Kick-off: palm-sized 3D aerobatic quadcopter

Our online radio-control brand wants a tiny quadcopter for pilots who can already hover and want to learn aerobatics in a living room or sports hall. It must hover and manoeuvre upside down as well as upright. Plan on 50,000 a year. It is a hobby product at a modest price, so cost matters a great deal, but owners will judge it on how it flies.

Targets
- Flying mass 30 g at most, ready to fly within 150 x 150 x 50 mm.
- Thrust at least 1.5 times the weight on a full pack, either way up.
- Five minutes of mixed flying at an average of 8.5 W.
- A level bump into a flat wall must not put a propeller into it.
- A fall from 2 m onto a hard floor may cost the owner a cheap spare, not the aircraft.
- Propellers, motors and whatever takes the knocks must be replaceable at home without soldering. Most returns in this class come from those.
- The pilot must be able to tell heading and which way up it is at 10 m.
- In its retail box it must survive 1 m parcel drops.

It must take the pack we already sell: one lithium cell, 3.7 V, 200 mAh, 30C, 6 g. The pack is 37 mm long, 17 mm wide and 6.3 to 6.9 mm thick, with two side rails on its tail cap, 18.8 mm across, and a two-way JST PH connector of 2 mm pitch. It charges off the aircraft and changes without tools. The radio link is our 2.4 GHz transmitter, with 30 m of range indoors. Use is dry, at room temperature.

We have our own toolroom and plastics shop, and within reach are suppliers of sheet metal, die castings, foam, carbon plate, springs, small motors, assembled electronics, wire goods and packaging.

## Design

**What 27 grams must do**

The pack takes 6 g of the 30 g limit. I aim for 27 g, so hover asks 0.027 x 9.81 / 4 = 0.066 N of each rotor. The thrust target makes that 0.10 N, in both directions. Flight loads are therefore tiny. Falls size the structure, and every gram saved makes a fall milder.

**Thrust both ways up**

Either the blades change pitch or the motors reverse. Variable pitch needs an actuator and a sliding hub at each rotor. At about 1.5 g for a very small servo, four add 6 g, over a fifth of the aircraft, and the hubs are fragile. So the motors reverse, and the propellers are fixed.

A cambered blade favours one direction. Mine is a symmetric lens in section with both edges alike, which gives up some upright efficiency for equal thrust inverted.

The propellers are 50 mm across, with motors on a 62 mm square, which leaves 12 mm between discs. At 40 mm the ideal hover power would be 50/40 times as high, a quarter more, and the flight time can't spare that.

Brushless motors would last longer, but each needs a three-phase drive, which doesn't suit the price. I take brushed coreless motors, 6 mm across and 15 mm long, at 2.0 g each. They need a thrust washer at both ends because the load reverses. Hover is estimated at 18,700 rpm and 0.35 mN m, which is 0.35/0.7 = 0.5 A in the winding. A full pack should give 25,000 rpm, so thrust is 0.066 x (25,000/18,700)² = 0.118 N. That takes 0.62 mN m, just over the motor's lasting 0.6, and is allowed only in short climbs. The current limit of 1.4 A gives 1.0 mN m for reversals.

**The circuit board is the airframe**

The electronics need a board anyway. A separate moulded frame would sit beside it. Nylon is roughly an eighth as stiff as glass-epoxy, so a strut of equal width would have to be twice as thick and about a fifth heavier, and motor wiring would come on top. So one 1.2 mm FR4 board, 72.4 mm square over its pads, is frame, receiver, controller and motor bridges, with the motor currents in its arms.

Each arm is two struts, 2.0 and 1.9 mm wide, round an open window, so little board lies in the rotor's flow. Together they have a section modulus of 3.9 x 1.2² / 6 = 0.94 mm³. Full thrust, up to 31 mm from their roots, gives 0.118 x 31 / 0.94 = 4 MPa. Falls are another matter: each newton pushed up at a single foot, up to 65 mm from the struts' roots, gives 65 / 0.94 = 69 MPa. A broken strut costs the whole board, and that is the main price of this layout. Glass-epoxy breaks near 400 MPa, or 5.8 N at a foot. A 2 m fall stopped within 24 mm averages 0.265 x 2000 / 24 / 4 = 5.5 N on each foot, and peaks higher. So each arm must become a spare screwed to the deck, where its motor and light plug in; the joints' strength and mass have to be worked out.

**Keeping floor and walls off the propellers**

Propellers above the board would meet the floor first in an inverted landing. I hang the motors shaft down, so the blades turn between board and floor. Four identical nylon legs do the rest. Each has a cap over its motor, a limb that reaches over the blades and a foot. Upright, the aircraft stands on the feet. Inverted, it rests on the cap tips, which are 40.9 mm from the floor plane and higher than the canopy.

Full rings would protect better. A ring of 54 mm diameter with a 1.2 x 3 mm section weighs 170 x 3.6 x 0.00113 = 0.7 g, or 2.8 g for four, and the aircraft would still need legs. Instead the feet are 32 mm long and lie well outside the discs. A flat vertical wall meets a foot at least 8 mm before a blade, at any heading. The shin passes about 4 mm outside the disc. A chair leg can still get in between the feet.

**A leg that the motor locks**

Screws at four motors would add mass and assembly time. Each leg has two tongues that snap through the board with 0.4 mm barbs. Slits free each tongue for about 6 mm, so the bending strain is near 1.5 x 1.2 x 0.4 / 6² = 2 %. The motor then goes in from below and wedges both tongues outward, so they can't spring back.

Six crush ribs leave 5.8 mm for the 6 mm can. A shoulder stops the motor upward, and small lips under its face back up the ribs when thrust reverses. The leads' slot is on the same side of every cap, so one moulding serves all four corners.

**Pack, cover and fin on two screws**

A black nylon cradle holds the pack under a 0.7 mm band that bows down onto it and takes up the spread in thickness. The pack's rails stop against the cradle's walls. Under the board, a white nylon fin gives the pilot a side view to read in inverted flight. Its cross bar is clamped to the board by the same two 1.4 x 6 mm screws that hold the cradle.

The canopy is 0.25 mm PETG film and weighs about 0.7 g. An injection-moulded shell with a 0.6 mm wall would weigh about twice that. The film hangs on two posts of the cradle, with a rubber grommet on each. Red front and grey rear propellers also show the heading.

**Making 50,000**

Legs, propellers, cradle and fin are moulded in PA6, at a volume that pays for the tools. The legs and cradle open in a straight pull, through windows that let the tool reach the lips and the band. The propellers come in two hands, and each hand runs in both colours. The canopy is vacuum formed, drilled and trimmed. The board is routed and machine assembled. Motors, sockets, screws, grommets and power lead are bought.

**Wires**

Each motor's twisted pair leaves through the cap's slot and plugs into a 1.25 mm pitch socket beside it. The 24 AWG power pair is soldered under the tail, with a silicone bead to relieve the joints. The antenna is a quarter wave, 300/2.45/4 = 31 mm. On a strut, a breaking arm could tear it off its solder joint, so it winds through a slot round a 2.6 mm bar at the deck's front edge. The bar carries no copper, but the pack is close by, which may cost range.

**Assembly and repair**

Solder the sockets and leads, then apply the bead. Set the cradle on top and the fin below, and drive the screws. Snap in each leg from above and push its motor up from below. Plug in the motors, press on the propellers, fit the canopy and grommets, and slide in the pack from the tail. A leg comes off only after its motor.

**Check against the brief**

- Mass: to be checked. It is 27 g before the arms' joints, which may add 3 g at most.
- Size: met, about 133 x 133 x 41 mm over the feet and caps.
- Thrust: 4 x 0.118 / 0.265 = 1.8 times the weight by calculation, or 1.8 x 27 / 30 = 1.6 times if the joints take all of their 3 g. To be tested, above all inverted, when the wake strikes the pads.
- Five minutes at 8.5 W: missed. It takes 0.71 Wh of the pack's 0.74 Wh, which leaves almost nothing for the low-voltage cut-off, and the power plug allows only 2 x 3.7 = 7.4 W. Will 7.4 W do? Five minutes of it take 0.62 Wh, and whether the pack gives that before the cut-off is to be tested. Hover alone draws 1.6 A, or 1.6 x 3.7 = 5.9 W. At 30 g that becomes 5.9 x (30/27)^1.5 = 6.9 W, which leaves little for aerobatics.
- Flat wall: to be tested at speed. A level aircraft touches with at least 8 mm to spare, but the thin feet bend in a bump and use up some of it.
- 2 m fall: missed, by the sum above. The struts are the weak spot.
- Repair without solder: to be tested. Propellers, motors and legs need no iron, but with the thickest board, pushing in a motor may take an estimated 35 N, which is a lot for an owner's fingers. A pusher, hollow for the shaft and bearing, comes in the box, with a puller that spreads the lips and draws a motor out again.
- Heading and which way up at 10 m, 30 m of range and parcel drops: to be tested, the drops once the retail box, which isn't drawn yet, has been designed.
- Pack: it fits and slides in without tools, but the band's grip on the thinnest and thickest packs is to be tested. The pack should come out after each flight so that the band doesn't creep.
- Cost: not costed.

Two more trade-offs remain. At 8.5 W the average current would be 8.5/3.7 = 2.3 A, above the 2 A that the power plug carries continuously, so its temperature needs measuring. The controller holds the running average to 2 A, over a time set by that test. Brushes also wear, and reversals hasten that, which is why the motors unplug.

The model that follows still has its arms in one piece with the deck, and the pusher and puller aren't drawn yet. Five points hold up its release:

1. Split the board, then weigh and drop the aircraft.
2. Measure the power plug's temperature, and set the time for the current limit by it.
3. Make the pusher and puller and try them.
4. Settle the flying power with you.
5. Design the retail box, and drop the packed aircraft from 1 m.

design.py (build123d, millimetres) builds the pieces and their assembly, and ends with product, the parts list, where each made piece names the folder of its shop programs. Its other words: bodies: what moves as one, the first standing still; joins: how the copies of a body hold; joints: a tree, each at 0 in the pose drawn; flexible: thin and springy; cables: drawn only; order: each copy with the way it comes from, and how far; show: about six seconds of the product at work; in_place: wound, tied or threaded where it sits; yearly: how many are made in a year; spec: the ratings, loads, sizes and flows of such a product; drives: what moves each axis; balances: it walks, flies, swims or balances. Part 1 of 2:

FILE: design.py
"""Palm-sized 3D aerobatic quadcopter: a circuit-board frame, four reversing coreless motors, propellers underneath."""

import math

from build123d import *


# Rotors. The nose points to +y.
MOTOR_XY = 31
ARMS = {"front right": (1, 1), "front left": (-1, 1), "rear left": (-1, -1), "rear right": (1, -1)}
LEG_SWING = 5  # every leg stands this far anticlockwise of its diagonal
BLADE_ANGLES = {"front right": 142, "front left": 49, "rear left": 131, "rear right": 54}

# Frame board; the outline is that of one quarter
BOARD_Z, BOARD_T = 23.6, 1.2
BOARD_TOP = BOARD_Z + BOARD_T
DECK_END, DECK_CORNER, WAIST = 20, 9, (12.4, 2.8)
PAD_EDGE, PAD_FORE, PAD_SIDE, PAD_NECK = 36.2, 27.7, 26.8, (29.2, 24.6)
PAD_BULGE = (33.2, 24.9)  # the front pads are round on their rear side
WINDOW = [(12.3, 5.8), (25.3, 22.6), (21.3, 28), (8.8, 17.2)]
ROUTER_R, CORNER_R, DECK_BLEND = 0.5, 0.9, 5
MOTOR_HOLE, FINGER_PLAY, TONGUE_PLAY = 6.15, 0.05, 0.3
SCREW_X, SCREW_HOLE = 10.4, 1.6
PEG_D, PEG_L, PEG_HOLE = 1, 1.1, 1.3
CRADLE_PEGS, FIN_PEG = [(9.5, 2.5), (-9.5, 2.5)], (0, 3)  # cradle and fin fit one way round
SOCKET_AT, SOCKET_FACING = (25.1, 26.2), 38
POWER_HOLES, POWER_HOLE = {"plus": (4.8, -16.8), "minus": (1.6, -16.8)}, 0.9
POWER_LEAD_WAY = (0, 0.5, 1)
ANTENNA_AT, ANTENNA_HOLE = (-5.6, 15.6), 0.5
ANTENNA_BAR, ANTENNA_SLOT = 2.6, (6, 1.4)  # the antenna winds round a bar free of copper, between this slot and the deck's front edge

# Coreless motor 0615; heights from its front face
MOTOR_Z, MOTOR_D, MOTOR_L = 16.8, 6, 15
SHAFT_D, SHAFT_OUT = 0.8, 5.2
CAN_WALL, TUBE_D, TUBE_L = 0.3, 1.9, 10.2
SLEEVE_D, SLEEVE_L, SLEEVE_PROUD, SLEEVE_PLAY = 1.5, 1.5, 0.2, 0.03
WASHER_T, END_PLAY = 0.2, 0.05
MAGNET_D, MAGNET_FROM = 4.2, 0.9
WINDING_D, WINDING_BORE, WINDING_FROM = 5.1, 4.5, 1.2
PLATE_T, BARREL_D, BARREL_L, SEGMENTS = 0.9, 1.5, 2, 5
END_CAP_L, END_CAP_T, BRUSH_ROOM, BRUSH_T, BRUSH_W = 3, 1, 4.4, 0.1, 0.6
PLATE_Z = TUBE_L + SLEEVE_PROUD + END_PLAY + WASHER_T
MOTOR_TOP = MOTOR_Z + MOTOR_L

# Leg; heights from the floor, x outward from the motor's axis
CAP_R = 4.25
CAP_DOME = [(4.17, 32.8), (3.75, 36.1), (3, 38.3), (2, 39.8), (1, 40.6), (0, 40.9)]
CAP_ROOM = [(2.6, 35.4), (2.3, 37.6), (1.3, 38.9), (0, 39.3)]
SEAT_D, SEAT_L, BORE_DRAFT = 6.05, 1.9, 0.6
GRIP_ANGLES, GRIP_R, GRIP_CRUSH, GRIP_LEAD = (35, 145, 204, 325), 0.4, 0.1, 0.8  # crush ribs that keep the can from turning
FINGER_W, FINGER_TIP_W, FINGER_TIP_R, FINGER_Z, FINGER_CHAMFER = 3, 1.9, 4, 15.7, 0.25
FINGER_FACE, FINGER_R = 3.2, {0: 4.2, 180: 4.6}  # by angle: the inboard finger is thicker, and keys the leg
LIP_X, LIP_W, LIP_Z = 2.6, 1, MOTOR_Z - 0.2
RIB_X, RIB_TOP, RIB_LEAN = 4.5, 29.7, 0.1
HEEL_X, HEEL_TOP = 5.1, 26.2
# Two like tongues snap under the board while the cap is empty. The motor then wedges them against their notches, so that they can't spring back.
TONGUE_ANGLES, TONGUE_W, TONGUE_Z = (90, -76), 2.4, 22.4
SLIT_W, SLIT_TOP = 1.1, RIB_TOP  # the seams above the notches are open slits, or the tongues would yield going in
BARB, BARB_LAND, BARB_LEAD = 0.4, 0.15, 30
BARB_BITE, BARB_SLOPE = 0.05, 25  # the catch takes a board 10 % over or under its thickness, and draws the cap down on it from 1.15 up
BARB_Z = BOARD_Z + BARB_BITE - BARB * math.tan(math.radians(BARB_SLOPE))
MOUTH_R, MOUTH_L = 3.5, 0.9  # lead-in inside each tongue's tip: the can cams out a tongue that a thick board holds inward
NOTCH_ANGLES, NOTCH_W, NOTCH_TOP, SHUT_OFF = (48, 132), 2, 26.3, 2.1
SLOT_ANGLE, SLOT_STEPS = -127, [(3, RIB_TOP), (2.5, 35.2)]  # the leads' slot, beside the second tongue: width at its foot, top
EYE_W, EYE_FROM, EYE_SILL = 2.9, 2.1, 35.3
VENT_W, VENT_FROM, VENT_TO, VENT_SILL = 0.7, 1.4, 3.2, 37.9
FOOT_X, FOOT_D, FOOT_CHORD, FOOT_BOW, FOOT_RISE = 34.2, 1.2, 32, 2.1, 0.7
LIMB = [  # back edge (x, z), belly edge (x, z), thickness
    ((3.5, 33.9), (3.5, 25.9), 2.3), ((7, 33.4), (7, 26.4), 2.1), ((11, 32.7), (10.8, 26.7), 2), ((15, 31.8), (14.6, 26.5), 1.9),
    ((19, 30.8), (18.2, 26.1), 1.9), ((22.5, 29.9), (21.3, 25.7), 1.8), ((25.3, 29), (23.3, 25.3), 1.8), ((26.7, 27.7), (24.3, 24.7), 1.8),
    ((27.6, 25.6), (25.1, 23.5), 1.8), ((28.6, 22.6), (26.1, 21.3), 1.8), ((30, 18.2), (27.7, 17.3), 1.8), ((31.5, 13.2), (29.4, 12.5), 1.7),
    ((33, 8.2), (31.1, 7.6), 1.7), ((34.1, 4.2), (32.4, 3.7), 1.7), ((34.6, 2.2), (33, 2.1), 1.7), ((35, 0.33), (33.5, 0.83), 1.7)]
LIMB_FULLNESS = 2.6

# Propeller; heights from the floor
HUB_D, HUB_TOP, HUB_WAIST, HUB_BOTTOM = 2.6, 14.7, 13.3, 10.3
HUB_BORE, HUB_GRIP, HUB_BORE_L = 0.86, 0.75, 3.3  # the shaft beds into three flats in the bore
BLADE = [  # radius, width in plan, rise across that width, thickness, height of the middle
    (0.7, 1.5, 1.1, 1.3, 13.3), (2.5, 2.1, 1.6, 1.1, 13.3), (5, 4.1, 2.5, 0.9, 13), (9, 6.1, 2.8, 0.8, 12.9), (13, 6.8, 2.4, 0.7, 13),
    (17, 6.4, 1.8, 0.7, 13.2), (20.5, 5.1, 1.2, 0.7, 13.4), (23, 3.6, 0.7, 0.7, 13.5), (24.3, 2.3, 0.4, 0.7, 13.6), (25, 1.1, 0.2, 0.7, 13.6)]
BLADE_EDGE = 0.35  # both edges lead in turn, so both are alike; edges and tips are thick enough to fill

# Cell: 1S lithium polymer with a JST PH 2.0 connector
CELL_W, CELL_T, CELL_R, CELL_Z = 17, 6.6, 1.5, 26.8
CELL_REAR, CELL_FRONT, CELL_CAP_L = -21, 16, 10.5
CELL_CAP_WALL, CELL_TAB_X, CELL_WIRE = 0.7, 4.5, 1
RAIL_T, RAIL_H = 0.9, 2.8  # the cap's two rails butt on the cradle's walls, and stop the cell at its flying place
CELL_MID, CELL_TOP = CELL_Z + CELL_T / 2, CELL_Z + CELL_T
PLUG_Z = CELL_MID + 0.6
PH_W, PH_T, PH_L, PH_PITCH = 5.9, 4.5, 6, 2  # JST PH 2.0
PH_NOSE_W, PH_NOSE_T, PH_NOSE_L, PH_FLANGE, PH_PINCH = 4.8, 3.3, 4.2, 0.8, 0.04  # JST PH 2.0, without its contacts and lock
PLUG_FRONT = CELL_REAR - PH_FLANGE
BOOT_FROM, BOOT_END, BOOT_T, BOOT_NECK = -25.2, -33.2, 0.25, (3.9, 2.6)

# Cradle
WALL, CRADLE_L, CRADLE_WALL_TOP = 0.8, 12, 30
CELL_ROOM, BAND_W, FLOOR_GAP = CELL_W + 0.3, 5.2, 6.6
BAND_T, BAND_CLEAR, BAND_LEAD = 0.7, 0.6, 30
BAND_PINCH, BAND_RAMP = 0.7, 5  # the band's middle bows down toward its front edge, and presses a cell 6.3 to 6.9 thick with 2 to 5 N
BOSS_D, BOSS_TOP, PILOT_D = 2.8, 29, 1.1
POST_D, POST_SHOULDER, POST_END, BEAD_D, BEAD_L = 1.2, 14.6, 16.9, 1.5, 0.6
POST_Z = BOARD_TOP + WALL
BRACE_Y, BRACE_X = 3.6, 13.2

# Belly fin, as (y, z)
FIN = [(-18, 20.2), (-13.8, 6.1), (2, 6.1), (5.2, 11.9), (12.8, 12.4), (17, 19.3), (16.2, 20.2)]
FIN_T, FIN_PANEL_T, FIN_RIM, FIN_LINE = 1.1, 0.7, 0.8, 11
FIN_NECK = (-4, -1.6, 4, 6.4)  # y of its foot, top, top, foot
BAR_W, BAR_T, BAR_END = 3.4, 0.9, 12.1
SCREW_D, SCREW_L, SCREW_HEAD, SCREW_HEAD_H = 1.4, 6, 2.7, 1.1

# Canopy: a net of half sections from the ridge to the skirt, tail first
FILM, SKIRT_Z = 0.25, 19
SHOULDER, CREASE = 7, 0.3  # which point of a section is the shoulder, and how far down the flank its rounding ends
CANOPY_RIBS = [  # y, then (x, z)
    (-30, [(0, 34.3), (1.2, 34.3), (2.5, 34.3), (3.4, 36.4), (5, 37.3), (6.6, 36.2), (7.9, 34), (9.8, 32.6), (10.6, 29), (11.8, 24.7), (13, SKIRT_Z)]),
    (-25, [(0, 35), (1.2, 35), (2.6, 35), (3.7, 36.9), (5.4, 37.7), (7.1, 36.6), (8.6, 34.3), (10.7, 32.7), (11.6, 29), (12.8, 24.7), (14, SKIRT_Z)]),
    (-18, [(0, 36.1), (1.2, 36.1), (2.9, 35.9), (4.1, 37.4), (6.1, 38.2), (8.1, 37.1), (9.7, 34.7), (12.1, 32.9), (13.1, 29), (14.2, 24.7), (15.2, SKIRT_Z)]),
    (-10, [(0, 37.2), (1.4, 37.1), (3.2, 36.5), (4.7, 37.2), (6.7, 37.9), (8.8, 36.8), (10.5, 34.7), (12.9, 33), (14.1, 29), (15.1, 24.7), (15.9, SKIRT_Z)]),
    (-2, [(0, 38), (1.7, 37.8), (3.4, 37), (5.2, 36.3), (7.2, 36.9), (9.2, 36.1), (10.7, 34.5), (13, 33), (14.3, 29), (15.3, 24.7), (16.1, SKIRT_Z)]),
    (6, [(0, 38.1), (1.8, 37.9), (3.1, 36.9), (5.2, 36.2), (7, 35.5), (8.9, 35), (10.4, 34.1), (12.4, 32.9), (13.6, 29), (14.6, 24.7), (15.4, SKIRT_Z)]),
    (13, [(0, 37.4), (1.7, 37.2), (2.8, 36.1), (4.8, 35.5), (6.2, 34.7), (7.8, 34.2), (9.2, 33.7), (11, 32.7), (12.1, 29), (13, 24.7), (13.8, SKIRT_Z)]),
    (19, [(0, 36.1), (1.5, 35.9), (2.4, 34.8), (3.9, 34.3), (5.1, 33.8), (6.3, 33.5), (7.5, 33.2), (9, 32.4), (10.1, 29), (11, 24.7), (11.8, SKIRT_Z)])]
CANOPY_NOSE = [  # (x, y, z): these sections lean over forward, and the last lies flat
    [(0, 23.6, 34.3), (1.2, 23.5, 34.1), (2, 23.4, 33.2), (3.2, 23.3, 32.9), (4.3, 23.2, 32.7), (5.4, 23, 32.6), (6.4, 22.7, 32.5), (7.7, 22, 32), (8.9, 21.6, 28.5), (10, 21.3, 24.5), (11, 21, SKIRT_Z)],
    [(0, 25.7, 31.3), (0.9, 25.6, 31.2), (1.8, 25, 31.2), (3, 24.9, 31.2), (4.1, 24.7, 31.2), (5.2, 24.4, 31.1), (6.2, 24, 30.9), (7.4, 23.3, 30), (8.5, 22.9, 27), (9.5, 22.6, 23.5), (10.4, 22.3, SKIRT_Z)],
    [(0, 26.6, 26.3), (0.9, 26.5, 26.3), (1.8, 26, 26.3), (3, 25.8, 26.2), (4.2, 25.6, 26.1), (5.4, 25.3, 26), (6.5, 24.9, 25.7), (7.7, 24.3, 25), (8.6, 23.8, 23.6), (9.3, 23.5, 21.6), (9.9, 23.3, SKIRT_Z)],
    [(x, y, SKIRT_Z) for x, y in [(0, 27.4), (0.9, 27.3), (1.8, 26.8), (3, 26.6), (4.2, 26.4), (5.4, 26.1), (6.5, 25.7), (7.5, 25.3), (8.3, 24.9), (8.9, 24.6), (9.3, 24.3)]]]
CANOPY_TAIL = -24.9  # the tail is cut off square, as the shell leaves its sheet
CANOPY_TRIM = [(CANOPY_TAIL, 42), (CANOPY_TAIL, 25.1), (-5.2, 25.1), (-3.4, 22.1), (3.2, 22.1), (5, 25.3), (21.8, 25.4), (23.2, 22.8), (30, 22.6)]  # (y, z)
TRIM_R, CANOPY_HOLE = 1.7, 1.6
GROMMET_D, GROMMET_T, GROMMET_BORE, GROMMET_X = 3.2, 1.1, 0.9, 15.1

# Molex PicoBlade 1.25 mm, two ways, without its contacts and lock
PICO_W, PICO_T, PICO_H, PICO_PITCH, PICO_PIN, PICO_PIN_OFFSET = 4.25, 3.2, 4.2, 1.25, 0.3, 0.45
PICO_WALL, PICO_DEPTH, PICO_MATED, PICO_HOLE = 0.45, 3, 5.6, 0.5
PICO_WINDOW, PICO_WINDOW_Z = (0.5, 0.6), 2.5

MOTOR_WIRE, POWER_WIRE, ANTENNA_WIRE = 0.7, 1.4, 0.4
RELIEF_W, RELIEF_T = 3.2, 1.3  # silicone round the power leads' solder joints
ON_FLOOR = (Align.CENTER, Align.CENTER, Align.MIN)


def tan(degrees):
    return math.tan(math.radians(degrees))


def level(z):
    return Plane.XY.offset(z)


def motor_place(arm):
    """On the floor under a motor, with x along its leg."""
    sx, sy = ARMS[arm]
    return Location((sx * MOTOR_XY, sy * MOTOR_XY, 0), (0, 0, math.degrees(math.atan2(sy, sx)) + LEG_SWING))


def socket_place(arm):
    """On the board's top face, with x toward the motor."""
    sx, sy = ARMS[arm]
    facing = math.degrees(math.atan2(sy * tan(SOCKET_FACING), sx))
    return Location((sx * SOCKET_AT[0], sy * SOCKET_AT[1], BOARD_TOP), (0, 0, facing))


def socket_pins(arm):
    return [(socket_place(arm) * Pos(PICO_PIN_OFFSET, side * PICO_PITCH / 2)).position for side in (-1, 1)]


def board_outline():
    """The routed shape: deck, struts, windows, the antenna's slot and the four notched motor holes."""
    front = [(DECK_CORNER, DECK_END), (PAD_FORE, PAD_EDGE), (PAD_EDGE, PAD_EDGE), (PAD_EDGE, PAD_SIDE)]
    rear = [(x, -y) for x, y in [WAIST, PAD_NECK, *front[::-1]]]
    with BuildSketch() as outline:
        with BuildLine():
            Polyline((0, DECK_END), *front)
            ThreePointArc(front[-1], PAD_BULGE, PAD_NECK)
            Polyline(PAD_NECK, WAIST, *rear, (0, -DECK_END), (0, DECK_END))
        make_face()
        fillet([v for v in outline.vertices() if v.X > DECK_CORNER + 1], CORNER_R)
        fillet([v for v in outline.vertices() if 1 < v.X < DECK_CORNER + 1], DECK_BLEND)
        with BuildSketch(mode=Mode.PRIVATE) as window:
            Polygon(*WINDOW, align=None)
            fillet(window.vertices(), CORNER_R)
        add([window.sketch, window.sketch.mirror(Plane.XZ)], mode=Mode.SUBTRACT)
        mirror(about=Plane.YZ)
        with Locations((0, DECK_END - ANTENNA_BAR - ANTENNA_SLOT[1] / 2)):
            SlotOverall(*ANTENNA_SLOT, mode=Mode.SUBTRACT)
        notches = [(angle, r + FINGER_PLAY, FINGER_W + 2 * FINGER_PLAY) for angle, r in FINGER_R.items()] + [(angle, CAP_R, TONGUE_W + 2 * TONGUE_PLAY) for angle in TONGUE_ANGLES]
        with Locations(*map(motor_place, ARMS)):
            Circle(MOTOR_HOLE / 2, mode=Mode.SUBTRACT)
            for angle, reach, width in notches:
                with PolarLocations(reach / 2, 1, angle):
                    RectangleRounded(reach, width, ROUTER_R, mode=Mode.SUBTRACT)
    return outline.sketch


def make_frame_board():
    with BuildPart() as board:
        extrude(board_outline(), BOARD_T, dir=(0, 0, 1))
        for d, places in [(SCREW_HOLE, [(SCREW_X, 0), (-SCREW_X, 0)]), (PEG_HOLE, [*CRADLE_PEGS, FIN_PEG]), (POWER_HOLE, POWER_HOLES.values()),
                          (ANTENNA_HOLE, [ANTENNA_AT]), (PICO_HOLE, [(p.X, p.Y) for arm in ARMS for p in socket_pins(arm)])]:
            with Locations(*places):
                Hole(d / 2)
    return board.part


def limb():
    """Web, knee and shin: one flank lofted through full half ovals, and its mirror image."""
    full = lambda v: math.copysign(abs(round(v, 9)) ** (2 / LIMB_FULLNESS), v)
    turns, ovals = [math.radians(a) for a in range(0, 181, 30)], []
    for back, belly, thickness in LIMB:
        back, belly, side = Vector(back[0], 0, back[1]), Vector(belly[0], 0, belly[1]), Vector(0, thickness / 2, 0)
        points = [(back + belly) / 2 + (back - belly) / 2 * full(math.cos(t)) + side * full(math.sin(t)) for t in turns]
        ovals.append(Edge.make_spline(points, [side * 0.9, side * -0.9], parameters=list(range(len(turns))), scale=False))
    flank = Shell.make_loft([Wire([oval]) for oval in ovals]).face()
    ends = [Face(Wire([oval, oval.mirror(Plane.XZ)])) for oval in (ovals[0], ovals[-1])]
    return Solid(Shell([flank, flank.mirror(Plane.XZ), *ends]))


def cap_eyes():
    """The two large windows, which run down the fingers' inner faces to their lips, and the two narrow vents."""
    top = CAP_DOME[-1][1] + 1
    with BuildPart() as eyes:
        for z, inner, outer, width in [(LIP_Z, LIP_X - 0.1, FINGER_FACE, LIP_W + 0.1), (top, EYE_FROM, FINGER_FACE + (top - LIP_Z) * tan(BORE_DRAFT), EYE_W)]:
            with BuildSketch(level(z)):
                with Locations(((inner + outer) / 2, 0)):
                    Rectangle(outer - inner, width)
        loft(ruled=True)
        with BuildSketch(level(EYE_SILL)):
            with Locations((CAP_R - 0.3, 0)):
                Rectangle(2, EYE_W - 0.3)
        extrude(amount=top - EYE_SILL, taper=-2)
        with BuildSketch(level(VENT_SILL)):
            with Locations((0, (VENT_FROM + VENT_TO) / 2)):
                Rectangle(VENT_W - 0.1, VENT_TO - VENT_FROM)
        extrude(amount=top - VENT_SILL, taper=-2)
        add(eyes.part.rotate(Axis.Z, 180))
    return eyes.part


def cap_notches():
    """The notches and slits that free the tongues, and the stepped slot for the motor's leads."""
    cuts = [(angle, 0, NOTCH_W, NOTCH_TOP) for angle in NOTCH_ANGLES] + [(SLOT_ANGLE, 0, width, top) for width, top in SLOT_STEPS]
    for angle in TONGUE_ANGLES:
        for side in (1, -1):
            width = 2 * SLIT_W if (angle, side) == (TONGUE_ANGLES[1], -1) else SLIT_W  # this one opens into the leads' slot
            cuts.append((angle, side * (TONGUE_W + width) / 2, width, SLIT_TOP))
    with BuildPart() as notches:
        for angle, across, width, top in cuts:
            with BuildSketch(level(TONGUE_Z - 0.3)):
                with Locations(Rot(0, 0, angle) * Pos(3.3, across)):
                    Rectangle(3.6, width)
            cut = extrude(amount=top - TONGUE_Z + 0.3, taper=SHUT_OFF, mode=Mode.PRIVATE)
            add(cut.fillet(0.25, cut.edges().group_by(Axis.Z)[-1].sort_by(SortBy.LENGTH)[-2:]))
    return notches.part


def crush_rib(angle, start):
    """Runs up the bore from start, where it has its lead-in, to the motor's seat."""
    with BuildPart() as rib:
        with BuildSketch(Plane.XZ):
            Polygon((0, start), (GRIP_R / 3, start), (GRIP_R, start + GRIP_LEAD), (GRIP_R, MOTOR_TOP), (0, MOTOR_TOP), align=None)
        revolve(axis=Axis.Z)
    return rib.part.translate((MOTOR_D / 2 - GRIP_CRUSH + GRIP_R, 0, 0)).rotate(Axis.Z, angle)


def make_leg():
    with BuildPart() as leg:
        with BuildSketch(Plane.XZ):  # cap
            with BuildLine():
                Polyline(CAP_DOME[-1], (0, BOARD_TOP), (CAP_R, BOARD_TOP), CAP_DOME[0])
                Spline(*CAP_DOME, tangents=[(-0.02, 1), (-1, 0)])
            make_face()
        revolve(axis=Axis.Z)
        with BuildSketch(Plane.XZ):  # rib and heel that stand on the board
            Polygon((-HEEL_X, BOARD_TOP), (RIB_X, BOARD_TOP), (RIB_X + RIB_LEAN, RIB_TOP), (RIB_LEAN - RIB_X, RIB_TOP), (-RIB_X, HEEL_TOP), (RIB_LEAN - HEEL_X, HEEL_TOP), align=None)
        extrude(amount=FINGER_W / 2, both=True)
        for angle, root_r in FINGER_R.items():  # fingers
            for z, r, width in [(BOARD_TOP, root_r, FINGER_W), (FINGER_Z + 2 * FINGER_CHAMFER, FINGER_TIP_R, FINGER_TIP_W), (FINGER_Z, FINGER_TIP_R - FINGER_CHAMFER, FINGER_TIP_W - 2 * FINGER_CHAMFER)]:
                with BuildSketch(level(z)):
                    Circle(r)
                    with PolarLocations(FINGER_FACE, 1, angle):
                        Rectangle(r, width, align=(Align.MIN, Align.CENTER), mode=Mode.INTERSECT)
            loft(ruled=True)
        with BuildPart(mode=Mode.PRIVATE) as tongue:
            with BuildSketch(Plane.XZ):
                tip_r, land = CAP_R + BARB, BARB_Z - BARB_LAND
                lead_in = [(0, TONGUE_Z + MOUTH_L), (MOTOR_D / 2, TONGUE_Z + MOUTH_L), (MOUTH_R, TONGUE_Z)]
                Polygon(*lead_in, (tip_r - (land - TONGUE_Z) * tan(BARB_LEAD), TONGUE_Z), (tip_r, land), (tip_r, BARB_Z), (CAP_R, BOARD_Z + BARB_BITE), (CAP_R, BOARD_TOP), (0, BOARD_TOP), align=None)
            revolve(axis=Axis.Z)
            with Locations((CAP_R, 0, BOARD_Z)):
                Box(CAP_R, TONGUE_W + SLIT_W, 2 * CAP_R, mode=Mode.INTERSECT)
        add([tongue.part.rotate(Axis.Z, angle) for angle in TONGUE_ANGLES])
        add(limb())
        with BuildLine() as bow:  # foot
            tips = [(FOOT_X - FOOT_BOW, side * FOOT_CHORD / 2, FOOT_D / 2 + FOOT_RISE) for side in (-1, 1)]
            Spline(tips[0], (FOOT_X, 0, FOOT_D / 2), tips[1])
        with BuildSketch(Plane(bow.line @ 0, x_dir=(FOOT_RISE, 0, FOOT_BOW), z_dir=bow.line % 0)):
            Circle(FOOT_D / 2)
        foot = sweep(path=bow.line, mode=Mode.PRIVATE)
        add(foot.fillet(0.45 * FOOT_D, foot.faces().filter_by(GeomType.PLANE).edges()))
        with BuildSketch(Plane.XZ):  # bore, seat and shoulder for the motor
            with BuildLine():
                seat, mouth = (SEAT_D / 2 + depth * tan(BORE_DRAFT) for depth in (0, MOTOR_TOP - FINGER_Z))
                Polyline(CAP_ROOM[-1], (0, FINGER_Z), (mouth, FINGER_Z), (seat, MOTOR_TOP), (CAP_ROOM[0][0] + 0.1, MOTOR_TOP), CAP_ROOM[0])
                Spline(*CAP_ROOM, tangents=[(-0.05, 1), (-1, 0)])
            make_face()
        revolve(axis=Axis.Z, mode=Mode.SUBTRACT)
        add([crush_rib(angle, MOTOR_TOP - SEAT_L) for angle in GRIP_ANGLES] + [crush_rib(angle, TONGUE_Z + MOUTH_L) for angle in TONGUE_ANGLES])
        with BuildSketch(Plane.XZ):  # lips under the motor's face
            Polygon((LIP_X, LIP_Z), (LIP_X, LIP_Z - 0.1), (FINGER_FACE, FINGER_Z), (FINGER_FACE + 0.3, FINGER_Z), (FINGER_FACE + 0.3, LIP_Z), align=None)
            mirror(about=Plane.YZ)
        extrude(amount=LIP_W / 2, both=True)
        add([cap_eyes(), cap_notches()], mode=Mode.SUBTRACT)
    return leg.part


def blade_section(hand, radius, width, rise, thickness, z):
    """A symmetric lens; hand 1 lifts when it turns anticlockwise, seen from above."""
    at = lambda across, up: Vector(radius, across * width / 2, z + hand * across * rise / 2 + up / 2)
    skin = [(-1, BLADE_EDGE), (-0.6, 0.9 * thickness), (0, thickness), (0.6, 0.9 * thickness), (1, BLADE_EDGE)]
    upper, lower = ([at(a, side * t) for a, t in skin] for side in (1, -1))
    return Face(Wire([Edge.make_spline(upper), Edge.make_line(upper[-1], lower[-1]), Edge.make_spline(lower[::-1]), Edge.make_line(lower[0], upper[0])]))


def propeller(hand):
    with BuildPart() as prop:
        with BuildSketch(Plane.XZ) as hub:
            Polygon((0, HUB_BOTTOM), (HUB_D / 2 - 0.1, HUB_BOTTOM), (HUB_D / 2, HUB_WAIST), (HUB_D / 2 - 0.05, HUB_TOP), (0, HUB_TOP), align=None)
            fillet(hub.vertices().group_by(Axis.Y)[0].sort_by(Axis.X)[-1], 0.6)
        revolve(axis=Axis.Z)
        blade = loft([blade_section(hand, *row) for row in BLADE], mode=Mode.PRIVATE)
        add([blade, blade.rotate(Axis.Z, 180)])
        with BuildSketch(level(HUB_TOP)):
            Circle(HUB_BORE / 2)
            RegularPolygon(HUB_GRIP / 2, 3, major_radius=False, mode=Mode.INTERSECT)
        extrude(amount=-HUB_BORE_L, mode=Mode.SUBTRACT)
        with Locations((0, 0, HUB_TOP)):  # lead-in
            Cone(HUB_GRIP / 2 - 0.1, HUB_BORE / 2 + 0.15, 0.5, align=(Align.CENTER, Align.CENTER, Align.MAX), mode=Mode.SUBTRACT)
    return prop.part


def make_propeller_ccw():
    return propeller(1)


def make_propeller_cw():
    return propeller(-1)


def band_arch(out):
    """All that lies under the band's inner face, or under the face that much outside it."""
    side, top, r = CELL_ROOM / 2 + out, CELL_TOP + BAND_CLEAR + out, CELL_R + out
    with BuildPart() as arch:
        for y in (-FLOOR_GAP, FLOOR_GAP):
            with BuildSketch(Plane.XZ.offset(-y)):
                with BuildLine():
                    bow = [(side - r, top), (0, CELL_TOP - BAND_PINCH - y * tan(BAND_RAMP) + out), (r - side, top)]
                    Spline(*bow, tangents=[(-1, 0), (-1, 0)])
                    for way in (1, -1):
                        RadiusArc((way * (side - r), top), (way * side, top - r), way * r)
                    Polyline((side, top - r), (side + 0.1, BOARD_TOP), (-side - 0.1, BOARD_TOP), (-side, top - r))
                make_face()
        loft(ruled=True)
    return arch.part


def band_room():
    """The room under the band and the window in the floor below it."""
    with BuildPart() as room:
        for z, width in [(BOARD_TOP, FLOOR_GAP), (CELL_TOP + BAND_CLEAR + 0.1, BAND_W + 0.4)]:
            with BuildSketch(level(z)):
                Rectangle(2 * CELL_ROOM, width)
        loft(ruled=True)
        with BuildSketch(Plane.YZ):  # lead-in under the band's rear edge
            Polygon((-BAND_W, CELL_MID), (0, CELL_MID), (0, CELL_TOP - BAND_W / 2 * tan(BAND_LEAD)), (-BAND_W, CELL_TOP + BAND_W / 2 * tan(BAND_LEAD)), align=None)
        add(band_arch(0) + extrude(amount=CELL_W / 3, both=True, mode=Mode.PRIVATE), mode=Mode.INTERSECT)
    return room.part


def make_cradle():
    outer = CELL_ROOM / 2 + WALL + 0.1
    with BuildPart() as cradle:
        with BuildSketch(level(BOARD_TOP)):  # base with a point toward each post
            Rectangle(2 * outer, CRADLE_L)
            Polygon((outer, -BRACE_Y), (BRACE_X, -WALL / 2), (BRACE_X, WALL / 2), (outer, BRACE_Y), align=None)
            mirror(about=Plane.YZ)
        extrude(amount=WALL)
        with BuildSketch(level(POST_Z)):  # side walls
            Rectangle(2 * outer, CRADLE_L)
        extrude(amount=CRADLE_WALL_TOP - POST_Z, taper=0.7)
        with BuildSketch(level(CELL_Z)):
            Rectangle(CELL_ROOM, 2 * CRADLE_L)
        extrude(amount=CELL_T, taper=-0.7, mode=Mode.SUBTRACT)
        with BuildSketch(level(BOARD_TOP)):  # the floor bridges the board
            Rectangle(CELL_ROOM + 0.2, 2 * CRADLE_L)
        extrude(amount=CELL_Z - WALL - BOARD_TOP, taper=1, mode=Mode.SUBTRACT)
        with BuildSketch(level(POST_Z)):  # band
            Rectangle(3 * outer, BAND_W + 0.2)
        add(extrude(amount=2 * CELL_T, taper=0.7, mode=Mode.PRIVATE) & band_arch(BAND_T))
        with BuildPart(mode=Mode.PRIVATE) as side:  # screw boss, canopy post and their braces
            with BuildSketch(level(POST_Z)):
                with Locations((SCREW_X, 0)):
                    Circle(BOSS_D / 2)
            extrude(amount=BOSS_TOP - POST_Z, taper=1)
            with BuildSketch(Plane.XZ):
                Polygon((SCREW_X, POST_Z), (POST_SHOULDER, POST_Z), (POST_SHOULDER - 0.3, POST_Z + 1.2), (SCREW_X + 1, BOSS_TOP - 0.3), (SCREW_X, BOSS_TOP - 0.3), align=None)
            extrude(amount=WALL / 2 - 0.05, both=True)
            for way in (1, -1):
                root, tip = Vector(outer - 0.4, way * (BRACE_Y - 0.5), POST_Z), Vector(BRACE_X - 0.7, 0, POST_Z)
                with BuildSketch(Plane(root, x_dir=tip - root, z_dir=(tip - root).cross(Vector(0, 0, 1)))):
                    Polygon((0, 0), ((tip - root).length, 0), (0, BOSS_TOP - POST_Z - 1), align=None)
                extrude(amount=WALL / 2 - 0.05, both=True)
            with BuildSketch(level(POST_Z)):  # the bead at its end keeps the grommet on
                neck = POST_END - BEAD_L
                Polygon((SCREW_X + 1, 0), (POST_END, 0), (POST_END, POST_D / 3), (neck + 0.25, BEAD_D / 2), (neck + 0.05, BEAD_D / 2), (neck, POST_D / 2), (SCREW_X + 1, POST_D / 2), align=None)
            revolve(axis=Axis((0, 0, POST_Z), (1, 0, 0)))
        add([side.part, side.part.rotate(Axis.Z, 180)])
        add(band_room(), mode=Mode.SUBTRACT)
        with BuildSketch(level(BOARD_TOP)):
            with Locations(*CRADLE_PEGS):
                Circle(PEG_D / 2)
        extrude(amount=-PEG_L, taper=3)
        with Locations((SCREW_X, 0, BOSS_TOP), (-SCREW_X, 0, BOSS_TOP)):
            Hole(PILOT_D / 2, BOSS_TOP - BOARD_TOP)
        with Locations((SCREW_X, 0, BOARD_TOP), (-SCREW_X, 0, BOARD_TOP)):  # lead-in
            Cone(SCREW_D / 2 + 0.05, PILOT_D / 2, 0.3, align=ON_FLOOR, mode=Mode.SUBTRACT)
    return cradle.part


def make_fin():
    top, bar_z = FIN[0][1], BOARD_Z - BAR_T
    with BuildPart() as fin:
        with BuildSketch(Plane.YZ) as plate:
            Polygon(*FIN, *zip(FIN_NECK[::-1], (top, BOARD_Z, BOARD_Z, top)), align=None)
            fillet(plate.vertices().filter_by(lambda v: v.Y < BOARD_Z - BAR_T), 0.9)
        extrude(amount=FIN_T / 2, both=True)
        with BuildSketch(mode=Mode.PRIVATE) as panel:  # the upper panel is sunk inside a rim
            Polygon(*FIN, align=None)
            offset(amount=-FIN_RIM, kind=Kind.INTERSECTION)
            with Locations((0, FIN_LINE)):
                Rectangle(60, 30, align=(Align.CENTER, Align.MIN), mode=Mode.INTERSECT)
        recess = extrude(Plane.YZ.offset(FIN_PANEL_T / 2) * panel.sketch, FIN_T, dir=(1, 0, 0), mode=Mode.PRIVATE)
        add([recess, recess.mirror(Plane.YZ)], mode=Mode.SUBTRACT)
        with BuildSketch(Plane.YZ):  # cross bar
            with Locations((0, bar_z + BAR_T / 2)):
                Rectangle(BAR_W + 0.4, BAR_T + 0.4)
        with BuildSketch(Plane.YZ.offset(BAR_END)):
            with Locations((0, bar_z + BAR_T / 2 + 0.1)):
                Rectangle(BAR_W, BAR_T + 0.2)
        bar = loft(ruled=True, mode=Mode.PRIVATE)
        bar = bar.fillet(1.2, bar.edges().group_by(Axis.X)[-1].filter_by(Axis.Z)).split(level(BOARD_Z), Keep.BOTTOM)
        add([bar, bar.mirror(Plane.YZ)])
        with BuildSketch(level(BOARD_Z)):
            with Locations(FIN_PEG):
                Circle(PEG_D / 2)
        extrude(amount=PEG_L, taper=3)
        with Locations((SCREW_X, 0, BOARD_Z), (-SCREW_X, 0, BOARD_Z)):
            Hole(SCREW_HOLE / 2, 2 * BAR_T)
    return fin.part


def round_corners(points):
    """Cuts each corner of a polyline at its quarter points; the ends stay."""
    return [points[0], *(a + (b - a) * f for a, b in zip(points, points[1:]) for f in (0.25, 0.75)), points[-1]]


def canopy_skin(inset=0.0):
    """The canopy's untrimmed surface, or the one that much inside it."""
    halves = [[Vector(x, y, z) for x, z in rib] for y, rib in CANOPY_RIBS] + [[Vector(p) for p in rib] for rib in CANOPY_NOSE]
    for half in halves:
        half.insert(SHOULDER + 1, half[SHOULDER] + (half[SHOULDER + 1] - half[SHOULDER]) * CREASE)
    net = [round_corners([Vector(-p.X, p.Y, p.Z) for p in half[:0:-1]] + half) for half in halves]
    net = list(zip(*(round_corners(round_corners(column)) for column in zip(*net))))
    step = lambda line, k: line[min(k + 1, len(line) - 1)] - line[max(k - 1, 0)]
    points = [[p - step(row, j).cross(step([r[j] for r in net], i)).normalized() * inset for j, p in enumerate(row)] for i, row in enumerate(net)]
    return Face.make_surface_from_array_of_points(points, tol=0.02, min_deg=3, max_deg=3)


def canopy_side_outline():
    """What is kept of the formed film, seen from the side."""
    with BuildSketch(Plane.YZ) as kept:
        Polygon(*CANOPY_TRIM, (CANOPY_TRIM[-1][0], CANOPY_TRIM[0][1]), align=None)
        fillet([v for v in kept.vertices() if CANOPY_TRIM[1][0] + 1 < v.X < CANOPY_TRIM[-1][0]], TRIM_R)
    return kept.sketch


def make_canopy():
    with BuildPart() as canopy:
        kept = extrude(canopy_side_outline(), 2 * POST_END, both=True, mode=Mode.PRIVATE)
        thicken(canopy_skin() & kept, FILM, normal_override=(0, 0, -1))
        with BuildSketch(Plane.YZ):
            with Locations((0, POST_Z)):
                Circle(CANOPY_HOLE / 2)
        extrude(amount=POST_END, both=True, mode=Mode.SUBTRACT)
    return canopy.part


def ring(outside, bore, z0, z1):
    with BuildPart() as part:
        with BuildSketch(level(z0)):
            Circle(outside / 2)
            Circle(bore / 2, mode=Mode.SUBTRACT)
        extrude(amount=z1 - z0)
    return part.part


def make_motor_can():
    with BuildPart() as can:
        Cylinder(MOTOR_D / 2, MOTOR_L, align=ON_FLOOR)
        fillet(can.edges().filter_by(GeomType.CIRCLE), 0.2)
        add(ring(MOTOR_D - 2 * CAN_WALL, TUBE_D, CAN_WALL, MOTOR_L), mode=Mode.SUBTRACT)
        with Locations((0, 0, TUBE_L)):
            Cylinder(TUBE_D / 2, MOTOR_L, align=ON_FLOOR, mode=Mode.SUBTRACT)
        Hole(SLEEVE_D / 2)
    return can.part


def make_motor_magnet():
    return ring(MAGNET_D, TUBE_D, MAGNET_FROM, TUBE_L)


def make_motor_bearing():
    return ring(SLEEVE_D, SHAFT_D + SLEEVE_PLAY, 0, SLEEVE_L)


def make_motor_thrust_washer():
    return ring(SLEEVE_D, SHAFT_D, 0, WASHER_T)


def make_motor_winding():
    return ring(WINDING_D, WINDING_BORE, WINDING_FROM, PLATE_Z + PLATE_T)


def make_motor_shaft():
    with BuildPart() as shaft:
        with BuildSketch(level(-SHAFT_OUT)):
            Circle(SHAFT_D / 2)
        extrude(amount=SHAFT_OUT + PLATE_Z + PLATE_T + BARREL_L)
        chamfer(shaft.edges().sort_by(Axis.Z)[0], 0.1)
    return shaft.part


def make_motor_commutator():
    with BuildPart() as commutator:
        add(ring(BARREL_D, SHAFT_D, PLATE_Z + PLATE_T, PLATE_Z + PLATE_T + BARREL_L))
        with BuildSketch(level(PLATE_Z + PLATE_T)):
            with PolarLocations(BARREL_D / 2, SEGMENTS):
                Rectangle(0.3, 0.1)
        extrude(amount=BARREL_L, mode=Mode.SUBTRACT)
        add(ring(WINDING_BORE, SHAFT_D, PLATE_Z, PLATE_Z + PLATE_T))
    return commutator.part


def make_motor_brush():
    with BuildPart() as brush:
        with Locations((BARREL_D / 2 + BRUSH_T / 2, 0.6, PLATE_Z + PLATE_T + BARREL_L / 2)):
            Box(BRUSH_T, 3, BRUSH_W)
        Cylinder(BRUSH_ROOM / 2, 2 * MOTOR_L, mode=Mode.INTERSECT)
    return brush.part


def make_motor_end_cap():
    with BuildPart() as cap:
        with BuildSketch(level(MOTOR_L)):
            Circle(MOTOR_D / 2 - CAN_WALL)
        extrude(amount=-END_CAP_L)
        with BuildSketch(level(MOTOR_L - END_CAP_T)):
            Circle(BRUSH_ROOM / 2)
        extrude(amount=-END_CAP_L, mode=Mode.SUBTRACT)
    return cap.part


def make_motor_socket():
    with BuildPart() as socket:
        Box(PICO_T, PICO_W, PICO_H, align=ON_FLOOR)
        with BuildSketch(level(PICO_H)):
            Rectangle(PICO_T - 2 * PICO_WALL, PICO_W - 2 * PICO_WALL)
            with Locations((-PICO_T / 2, 0)):  # keyway
                Rectangle(2 * PICO_WALL, PICO_PITCH)
        extrude(amount=-PICO_DEPTH, mode=Mode.SUBTRACT)
        with BuildSketch(Plane.YZ.offset(-PICO_T / 2)):  # a core slot under each contact
            with Locations((0, PICO_WINDOW[1] / 2)), GridLocations(PICO_PITCH, 0, 2, 1):
                Rectangle(*PICO_WINDOW)
        extrude(amount=PICO_WALL, mode=Mode.SUBTRACT)
        with BuildSketch(level(-BOARD_T - 0.6)):
            with Locations((PICO_PIN_OFFSET, PICO_PITCH / 2), (PICO_PIN_OFFSET, -PICO_PITCH / 2)):
                Circle(PICO_PIN / 2)
        extrude(amount=BOARD_T + PICO_H - 0.4)
    return socket.part


def make_motor_plug():
    with BuildPart() as plug:
        with BuildSketch(level(PICO_H - PICO_DEPTH)):
            Rectangle(PICO_T - 2 * PICO_WALL, PICO_W - 2 * PICO_WALL)
            with Locations((-PICO_T / 2 + PICO_WALL, 0)):  # key
                Rectangle(PICO_WALL + 0.2, PICO_PITCH - 0.2)
        extrude(amount=PICO_MATED - PICO_H + PICO_DEPTH)
        with BuildSketch(Plane.YZ.offset(-PICO_T / 2)):  # window of the contacts' lances
            with Locations((0, PICO_WINDOW_Z)):
                Rectangle(*PICO_WINDOW)
        extrude(amount=PICO_WALL, mode=Mode.SUBTRACT)
        with BuildSketch(level(PICO_MATED)):  # grip
            Rectangle(PICO_T - 2 * PICO_WALL, PICO_W)
        extrude(amount=-0.7)
        with BuildSketch():
            with Locations((PICO_PIN_OFFSET, PICO_PITCH / 2), (PICO_PIN_OFFSET, -PICO_PITCH / 2)):
                Circle(PICO_PIN / 2)
        extrude(amount=PICO_H, mode=Mode.SUBTRACT)
        with Locations((PICO_PIN_OFFSET, PICO_PITCH / 2, PICO_MATED), (PICO_PIN_OFFSET, -PICO_PITCH / 2, PICO_MATED)):
            Hole(MOTOR_WIRE / 2 + 0.05, 0.8)
    return plug.part


def across_cell(y, z=PLUG_Z):
    """A plane across the cell at y, facing the tail."""
    return Plane((0, y, z), x_dir=(1, 0, 0), z_dir=(0, -1, 0))


def make_cell():
    with BuildPart() as cell:
        with BuildSketch(across_cell(CELL_FRONT, CELL_MID)):
            RectangleRounded(CELL_W, CELL_T, CELL_R)
        extrude(amount=CELL_FRONT - CELL_REAR - CELL_CAP_L)
        fillet(cell.faces().sort_by(Axis.Y)[-1].edges(), CELL_R - 0.1)
    return cell.part


def make_cell_cap():
    with BuildPart() as cap:
        with BuildSketch(across_cell(CELL_REAR + CELL_CAP_L, CELL_MID)):
            RectangleRounded(CELL_W + 0.6, CELL_T, 0.8)
        extrude(amount=CELL_CAP_L)
        chamfer(cap.faces().sort_by(Axis.Y)[0].edges(), 0.4)
        with BuildSketch(across_cell(-CRADLE_L / 2, CRADLE_WALL_TOP - RAIL_H / 2)):
            with GridLocations(CELL_W + RAIL_T, 0, 2, 1):
                Rectangle(RAIL_T, RAIL_H)
        extrude(amount=-CRADLE_L / 2 - CELL_REAR)
        with BuildSketch(across_cell(CELL_REAR + CELL_CAP_L, CELL_MID)):
            RectangleRounded(CELL_W + 0.6 - 2 * CELL_CAP_WALL, CELL_T - 2 * CELL_CAP_WALL, 0.8)
        extrude(amount=CELL_CAP_L - CELL_CAP_WALL, mode=Mode.SUBTRACT)
        with BuildSketch(across_cell(CELL_REAR + CELL_CAP_WALL)):
            SlotCenterToCenter(PH_PITCH, CELL_WIRE + 0.2)
        extrude(amount=CELL_CAP_WALL, mode=Mode.SUBTRACT)
    return cap.part


def make_cell_connector():
    with BuildPart() as connector:
        with BuildSketch(across_cell(CELL_REAR)):
            Rectangle(PH_W, PH_T)
        extrude(amount=PH_FLANGE)
        with BuildSketch(across_cell(PLUG_FRONT)):
            Rectangle(PH_NOSE_W, PH_NOSE_T)
            with Locations((0, PH_NOSE_T / 2)):  # key
                Rectangle(1, 1)
            with GridLocations(PH_PITCH, 0, 2, 1):
                Rectangle(0.5, 0.5, mode=Mode.SUBTRACT)
        extrude(amount=PH_NOSE_L)
    return connector.part


def make_power_plug():
    with BuildPart() as plug:
        with BuildSketch(across_cell(PLUG_FRONT)):
            Rectangle(PH_W, PH_T)
        extrude(amount=PH_L)
        with BuildSketch(across_cell(PLUG_FRONT)):
            Rectangle(PH_NOSE_W - PH_PINCH, PH_NOSE_T - PH_PINCH)
            with Locations((0, PH_T / 2)):  # keyway
                Rectangle(1.2, 2)
            with GridLocations(PH_PITCH, 0, 2, 1):
                Rectangle(0.5, 0.5, mode=Mode.SUBTRACT)
        extrude(amount=PH_NOSE_L + 0.1, mode=Mode.SUBTRACT)
    return plug.part


def make_plug_boot():
    heel = PLUG_FRONT - PH_L
    with BuildPart() as boot:
        for y, size, r in [(BOOT_FROM, (PH_W + 2 * BOOT_T, PH_T + 2 * BOOT_T), 0.5), (heel - 0.2, (PH_W + 2 * BOOT_T, PH_T + 2 * BOOT_T), 0.5), (heel - 1, (5.2, 3.7), 1.2), (heel - 2.2, BOOT_NECK, 1.2), (BOOT_END, BOOT_NECK, 1.2)]:
            with BuildSketch(across_cell(y)):
                RectangleRounded(*size, r)
        loft(ruled=True)
        with BuildSketch(across_cell(BOOT_FROM)):
            Rectangle(PH_W, PH_T)
        extrude(amount=BOOT_FROM - heel, mode=Mode.SUBTRACT)
        with BuildSketch(across_cell(heel)):
            SlotOverall(2 * POWER_WIRE + 0.4, POWER_WIRE + 0.3)
        extrude(amount=heel - BOOT_END, mode=Mode.SUBTRACT)
    return boot.part


def make_lead_relief():
    plus, minus = (Vector(*at, BOARD_Z) for at in POWER_HOLES.values())
    with BuildPart() as relief:
        with BuildSketch(level(BOARD_Z)):
            SlotCenterPoint(tuple((plus + minus) / 2)[:2], tuple(plus)[:2], RELIEF_W)
        extrude(amount=-RELIEF_T)
        fillet(relief.edges().group_by(Axis.Z)[0], RELIEF_T - 0.2)
        with BuildSketch(Plane((0, plus.Y, BOARD_Z), x_dir=(1, 0, 0), z_dir=POWER_LEAD_WAY)):
            with Locations((plus.X, 0), (minus.X, 0)):
                Circle(POWER_WIRE / 2)
        extrude(amount=2 * RELIEF_T, both=True, mode=Mode.SUBTRACT)
    return relief.part


def make_grommet():
    with BuildPart() as grommet:
        add(ring(GROMMET_D, GROMMET_BORE, 0, GROMMET_T))
        fillet(grommet.edges().filter_by(GeomType.CIRCLE).group_by(SortBy.RADIUS)[-1], 0.45)
    return grommet.part


def make_screw():
    with BuildPart() as screw:
        Cylinder(SCREW_HEAD / 2, SCREW_HEAD_H, align=ON_FLOOR)
        fillet(screw.edges().sort_by(Axis.Z)[-1], 0.45)
        with BuildSketch(level(SCREW_HEAD_H)):  # cross recess
            Rectangle(1.5, 0.35)
            Rectangle(0.35, 1.5)
        extrude(amount=-0.6, mode=Mode.SUBTRACT)
        with BuildSketch(Plane.XZ):
            Polygon((0, 0), (0, -SCREW_L), (0.15, -SCREW_L), (SCREW_D / 2, 1.1 - SCREW_L), (SCREW_D / 2, 0), align=None)
        revolve(axis=Axis.Z)
    return screw.part


def lead(d, finish, points, start=None, end=None):
    """A wire through points on the frame, which leaves and arrives along start and end."""
    points = [Vector(p) for p in points]
    ways = [points[min(i + 1, len(points) - 1)] - points[max(i - 1, 0)] for i in range(len(points))]
    ways[0], ways[-1] = Vector(start or ways[0]), Vector(end or ways[-1])
    return {"d": d, "finish": finish, "through": [["frame", [round(v, 2) for v in p], [round(v, 2) for v in way.normalized()]] for p, way in zip(points, ways)]}


def motor_leads(arm):
    """A twisted pair from the brush cap, out through the leg's slot and down into the plug."""
    slot = motor_place(arm) * Rot(0, 0, SLOT_ANGLE)
    out, plug = (slot * Pos(CAP_R + 0.2, 0, MOTOR_TOP + 2.3)).position, (socket_place(arm) * Pos(PICO_PIN_OFFSET, 0, PICO_MATED + 0.9)).position
    away = (out - (slot * Pos(0, 0, MOTOR_TOP + 2.3)).position).normalized()
    loop = Edge.make_bezier(out, out + away * 3.6, plug + Vector(0, 0, 4.6), plug)
    wires = []
    for side, pin, finish in zip((1, -1), socket_pins(arm), ("#e23c14 plastic", "black plastic")):
        inside = [(slot * Pos(x, 0, MOTOR_TOP + z)).position for x, z in ([(-1.5, 0), (-0.7, 1.9), (1.5, 2.7)] if side > 0 else [(0, 0), (0.7, 1.4), (2.2, 1.9)])]
        first = Vector(0, 0, 1)
        last = (socket_pins(arm)[0] - socket_pins(arm)[1]).normalized()
        across = first
        frames = []
        for k in range(9):  # carried along the loop without turning
            way = loop % (k / 8)
            across = (across - way * across.dot(way)).normalized()
            frames.append((loop @ (k / 8), across, way.cross(across)))
        twist = math.atan2(last.dot(frames[-1][2]), last.dot(frames[-1][1])) % math.tau
        twist += math.tau * (twist < 4)
        twisted = [p + (u * math.cos(twist * k / 8) + v * math.sin(twist * k / 8)) * side * 0.4 for k, (p, u, v) in enumerate(frames)]
        wires.append(lead(MOTOR_WIRE, finish, [*inside, *twisted[:-1], (pin.X, pin.Y, BOARD_TOP + PICO_MATED)], (0, 0, 1), (0, 0, -1)))
    return wires


def cell_leads():
    """Inside the cell's cap, from the pouch's two tabs to its connector."""
    return [lead(CELL_WIRE, finish, [(side * CELL_TAB_X, CELL_REAR + CELL_CAP_L, CELL_MID), (side * PH_PITCH / 2, CELL_REAR + 1.5, PLUG_Z), (side * PH_PITCH / 2, CELL_REAR, PLUG_Z)], (0, -1, 0), (0, -1, 0))
            for side, finish in ((1, "red plastic"), (-1, "black plastic"))]

def power_leads():
    """From the plug's boot round the tail to two holes in the deck."""
    loops = {"plus": (0.75, "white plastic", [(0.1, -35.6, 29.6), (-2, -37.2, 26), (-2.6, -35, 22.6), (-1.3, -29.5, 21.4), (0.3, -23.5, 21.6), (3.3, -19.4, 21.6)]),
             "minus": (-0.75, "black rubber", [(-1.4, -35.4, 29.6), (-3.5, -36.8, 26), (-4.1, -34.6, 22.6), (-2.8, -29.5, 21.5), (-1.2, -23.5, 21.7), (0.9, -19.4, 21.6)])}
    return [lead(POWER_WIRE, finish, [(x, PLUG_FRONT - PH_L, PLUG_Z), (x, BOOT_END + 1, PLUG_Z), *loop, (*POWER_HOLES[pole], BOARD_Z)], (0, -1, 0), POWER_LEAD_WAY) for pole, (x, finish, loop) in loops.items()]


def antenna():
    """A quarter wave of wire, wound round the bar at the deck's front edge."""
    bar = Vector(0, DECK_END - ANTENNA_BAR / 2, BOARD_Z + BOARD_T / 2)
    turns = [bar + Vector(0.5 * k - 3.75, 2 * math.sin(k * math.pi / 3), 1.2 * math.cos(k * math.pi / 3)) for k in range(16)]
    return lead(ANTENNA_WIRE, "#c0281e plastic", [(*ANTENNA_AT, BOARD_TOP), (-5.1, 16.7, BOARD_TOP + 0.9), *turns], (0, 0, 1))


if __name__ == "__main__":
    leg, ccw, cw = make_leg(), make_propeller_ccw(), make_propeller_cw()
    can, magnet, bearing, end_cap, brush = make_motor_can(), make_motor_magnet(), make_motor_bearing(), make_motor_end_cap(), make_motor_brush()
    shaft, winding, commutator, washer = make_motor_shaft(), make_motor_winding(), make_motor_commutator(), make_motor_thrust_washer()
    socket, plug, grommet, screw = make_motor_socket(), make_motor_plug(), make_grommet(), make_screw()
    motors = [motor_place(arm) * Pos(0, 0, MOTOR_Z) for arm in ARMS]
    rotors = {arm: Location((sx * MOTOR_XY, sy * MOTOR_XY, 0), (0, 0, BLADE_ANGLES[arm])) for arm, (sx, sy) in ARMS.items()}
    assembly = Compound(children=[
        Location((0, 0, BOARD_Z)) * make_frame_board(),  # Frame board-1
        Location() * make_cradle(),  # Cell cradle-1
        Location() * make_fin(),  # Belly fin-1
        *[Location((x, 0, BOARD_Z - BAR_T), (180, 0, 0)) * screw for x in (SCREW_X, -SCREW_X)],  # Cradle screw
        *[motor_place(arm) * leg for arm in ARMS],  # Leg
        *[place * can for place in motors],  # Motor can
        *[place * magnet for place in motors],  # Motor magnet
        *[place * Pos(0, 0, z) * bearing for place in motors for z in (-SLEEVE_PROUD, TUBE_L + SLEEVE_PROUD - SLEEVE_L)],  # Motor bearing
        *[place * end_cap for place in motors],  # Motor end cap
        *[place * Rot(0, 0, angle) * brush for place in motors for angle in (0, 180)],  # Motor brush
        *[place * shaft for place in motors],  # Motor shaft
        *[place * winding for place in motors],  # Motor winding
        *[place * commutator for place in motors],  # Motor commutator
        *[place * Pos(0, 0, z - WASHER_T) * washer for place in motors for z in (-SLEEVE_PROUD - END_PLAY, PLATE_Z)],  # Motor thrust washer
        rotors["front right"] * ccw,  # Front propeller CCW-1
        rotors["front left"] * cw,  # Front propeller CW-1
        rotors["rear left"] * ccw,  # Rear propeller CCW-1
        rotors["rear right"] * cw,  # Rear propeller CW-1
        *[socket_place(arm) * socket for arm in ARMS],  # Motor socket
        *[socket_place(arm) * plug for arm in ARMS],  # Motor plug
        Location() * make_cell(),  # Cell-1
        Location() * make_cell_cap(),  # Cell cap-1
        Location() * make_cell_connector(),  # Cell connector-1
        Location() * make_power_plug(),  # Power plug-1
        Location() * make_plug_boot(),  # Plug boot-1
        Location() * make_lead_relief(),  # Lead relief-1
        Location() * make_canopy(),  # Canopy-1
        *[Location((side * GROMMET_X, 0, POST_Z), (0, side * 90, 0)) * grommet for side in (1, -1)],  # Canopy grommet
    ])

MOTOR = "coreless motor 0615, brushed, 3.7 V 1.5 A, winding of 1.5 ohm"
CELL = "lithium polymer cell 3.7 V 0.2 Ah 30C with JST PH 2.0 connector"
POWER_LEAD = "power lead 24 AWG with JST PH 2.0 plug and heat-shrink boot"
PROPELLERS = dict(zip(ARMS, ["Front propeller CCW-1", "Front propeller CW-1", "Rear propeller CCW-1", "Rear propeller CW-1"]))
NUMBERS = {arm: n for n, arm in enumerate(ARMS, 1)}
LIFT = {arm: sx * sy for arm, (sx, sy) in ARMS.items()}  # the way that each rotor turns to lift when upright
UP, DOWN = [0, 0, 1], [0, 0, -1]


def stator(n):
    return [f"Motor can-{n}", f"Motor magnet-{n}", f"Motor end cap-{n}", *(f"Motor {part}-{k}" for part in ("bearing", "brush") for k in (2 * n - 1, 2 * n))]


def rotor(n):
    return [f"Motor shaft-{n}", f"Motor winding-{n}", f"Motor commutator-{n}", f"Motor thrust washer-{2 * n - 1}", f"Motor thrust washer-{2 * n}"]


def spin(degrees):
    return {f"{arm} rotor": LIFT[arm] * degrees for arm in ARMS}


product = {
    "name": "Micro 3D aerobatic quadcopter",
    "yearly": 50000,
    "pieces": {
        "Frame board": {"folder": "frame_board", "material": "FR4", "finish": "white plastic"},  # white solder mask
        "Leg": {"folder": "leg", "material": "PA6", "finish": "white plastic"},
        "Front propeller CCW": {"folder": "propeller_ccw", "material": "PA6", "finish": "#d9260f plastic"},
        "Front propeller CW": {"folder": "propeller_cw", "material": "PA6", "finish": "#d9260f plastic"},
        "Rear propeller CCW": {"folder": "propeller_ccw", "material": "PA6", "finish": "#626b66 plastic"},
        "Rear propeller CW": {"folder": "propeller_cw", "material": "PA6", "finish": "#626b66 plastic"},
        "Cell cradle": {"folder": "cradle", "material": "PA6", "finish": "black plastic", "flexible": True},  # only its 0.7 mm band bends
        "Belly fin": {"folder": "fin", "material": "PA6", "finish": "white plastic"},
        "Canopy": {"folder": "canopy", "material": "PETG", "finish": "white plastic", "flexible": True},
        "Cradle screw": {"bought": "TAPPING 1.4x6", "finish": "blackened steel"},
        "Canopy grommet": {"bought": "rubber canopy grommet 0.9 x 3.2", "material": "rubber", "finish": "black rubber", "grams": 0.01},
        "Motor can": {"bought": MOTOR, "material": "steel DC01", "finish": "nickel", "grams": 0.75},
        "Motor magnet": {"bought": MOTOR, "material": "neodymium", "finish": "nickel", "grams": 0.75},
        "Motor bearing": {"bought": MOTOR, "material": "sintered bronze", "finish": "bronze", "grams": 0.015},
        "Motor end cap": {"bought": MOTOR, "material": "PA6", "finish": "white plastic", "grams": 0.06},
        "Motor brush": {"bought": MOTOR, "material": "phosphor bronze", "finish": "bronze", "grams": 0.002},
        "Motor shaft": {"bought": MOTOR, "material": "stainless steel 420", "finish": "stainless steel", "grams": 0.07},
        "Motor winding": {"bought": MOTOR, "material": "copper", "finish": "copper", "grams": 0.27},
        "Motor commutator": {"bought": MOTOR, "material": "bakelite", "finish": "brass", "grams": 0.04},
        "Motor thrust washer": {"bought": MOTOR, "material": "acetal (POM)", "finish": "black plastic", "grams": 0.002},
        "Motor socket": {"bought": "socket Molex PicoBlade 53047-0210, 1.25 mm, 2 ways", "material": "PA6", "finish": "#e3d3bf plastic", "grams": 0.07},
        "Motor plug": {"bought": "plug Molex PicoBlade 51021-0200, 1.25 mm, 2 ways", "material": "PA6", "finish": "#efe8dc plastic", "grams": 0.05},
        "Cell": {"bought": CELL, "material": "aluminium foil pouch", "finish": "aluminium", "grams": 5.2},
        "Cell cap": {"bought": CELL, "material": "ABS", "finish": "black plastic", "grams": 0.7},
        "Cell connector": {"bought": CELL, "material": "PA6", "finish": "white plastic", "grams": 0.15},
        "Power plug": {"bought": POWER_LEAD, "material": "PA6", "finish": "white plastic", "grams": 0.5},
        "Plug boot": {"bought": POWER_LEAD, "material": "polyolefin", "finish": "black rubber", "grams": 0.1},
        "Lead relief": {"bought": "neutral-cure silicone adhesive, one bead", "material": "silicone", "finish": "white plastic", "grams": 0.02},
    },
    "bodies": {"frame": ["Frame board-1"], **{f"{arm} rotor": [*rotor(n), PROPELLERS[arm]] for arm, n in NUMBERS.items()}},
    "joins": [
        *[join for arm, n in NUMBERS.items() for join in (
            [f"Leg-{n}", "Frame board-1", "snap"], [f"Motor can-{n}", f"Leg-{n}", "snap"], [PROPELLERS[arm], f"Motor shaft-{n}", "press"],
            [f"Motor socket-{n}", "Frame board-1", "solder"], [f"Motor plug-{n}", f"Motor socket-{n}", "press"])],
        ["Cell cradle-1", "Cell-1", "clamp"], ["Power plug-1", "Cell connector-1", "press"], ["Lead relief-1", "Frame board-1", "glue"],
        ["Canopy grommet-1", "Cell cradle-1", "press"], ["Canopy grommet-2", "Cell cradle-1", "press"],
    ],
    "joints": [{"name": f"{arm} rotor", "type": "hinge", "on": "frame", "moves": f"{arm} rotor", "at": [sx * MOTOR_XY, sy * MOTOR_XY, MOTOR_Z], "axis": UP} for arm, (sx, sy) in ARMS.items()],
    # The propeller sits straight on the shaft. The motor has 0.7 mN m/A and 1.5 ohm, its bridge and tracks 0.15 ohm, and cell, plug and lead 0.2 ohm for all four.
    # Hover takes 18,700 rpm and 0.35 mN m. Either way, a full cell gives 25,000 rpm, 0.62 mN m and 0.117 N: 1.8 times the weight in all. The peak is that of the current limit, 1.4 A.
    "drives": [{"joint": f"{arm} rotor", "by": [f"Motor can-{n}", f"Motor shaft-{n}"], "rated": 0.0006, "peak": 0.001, "speed": 150000, "brake": False} for arm, n in NUMBERS.items()],
    "balances": True,  # it flies
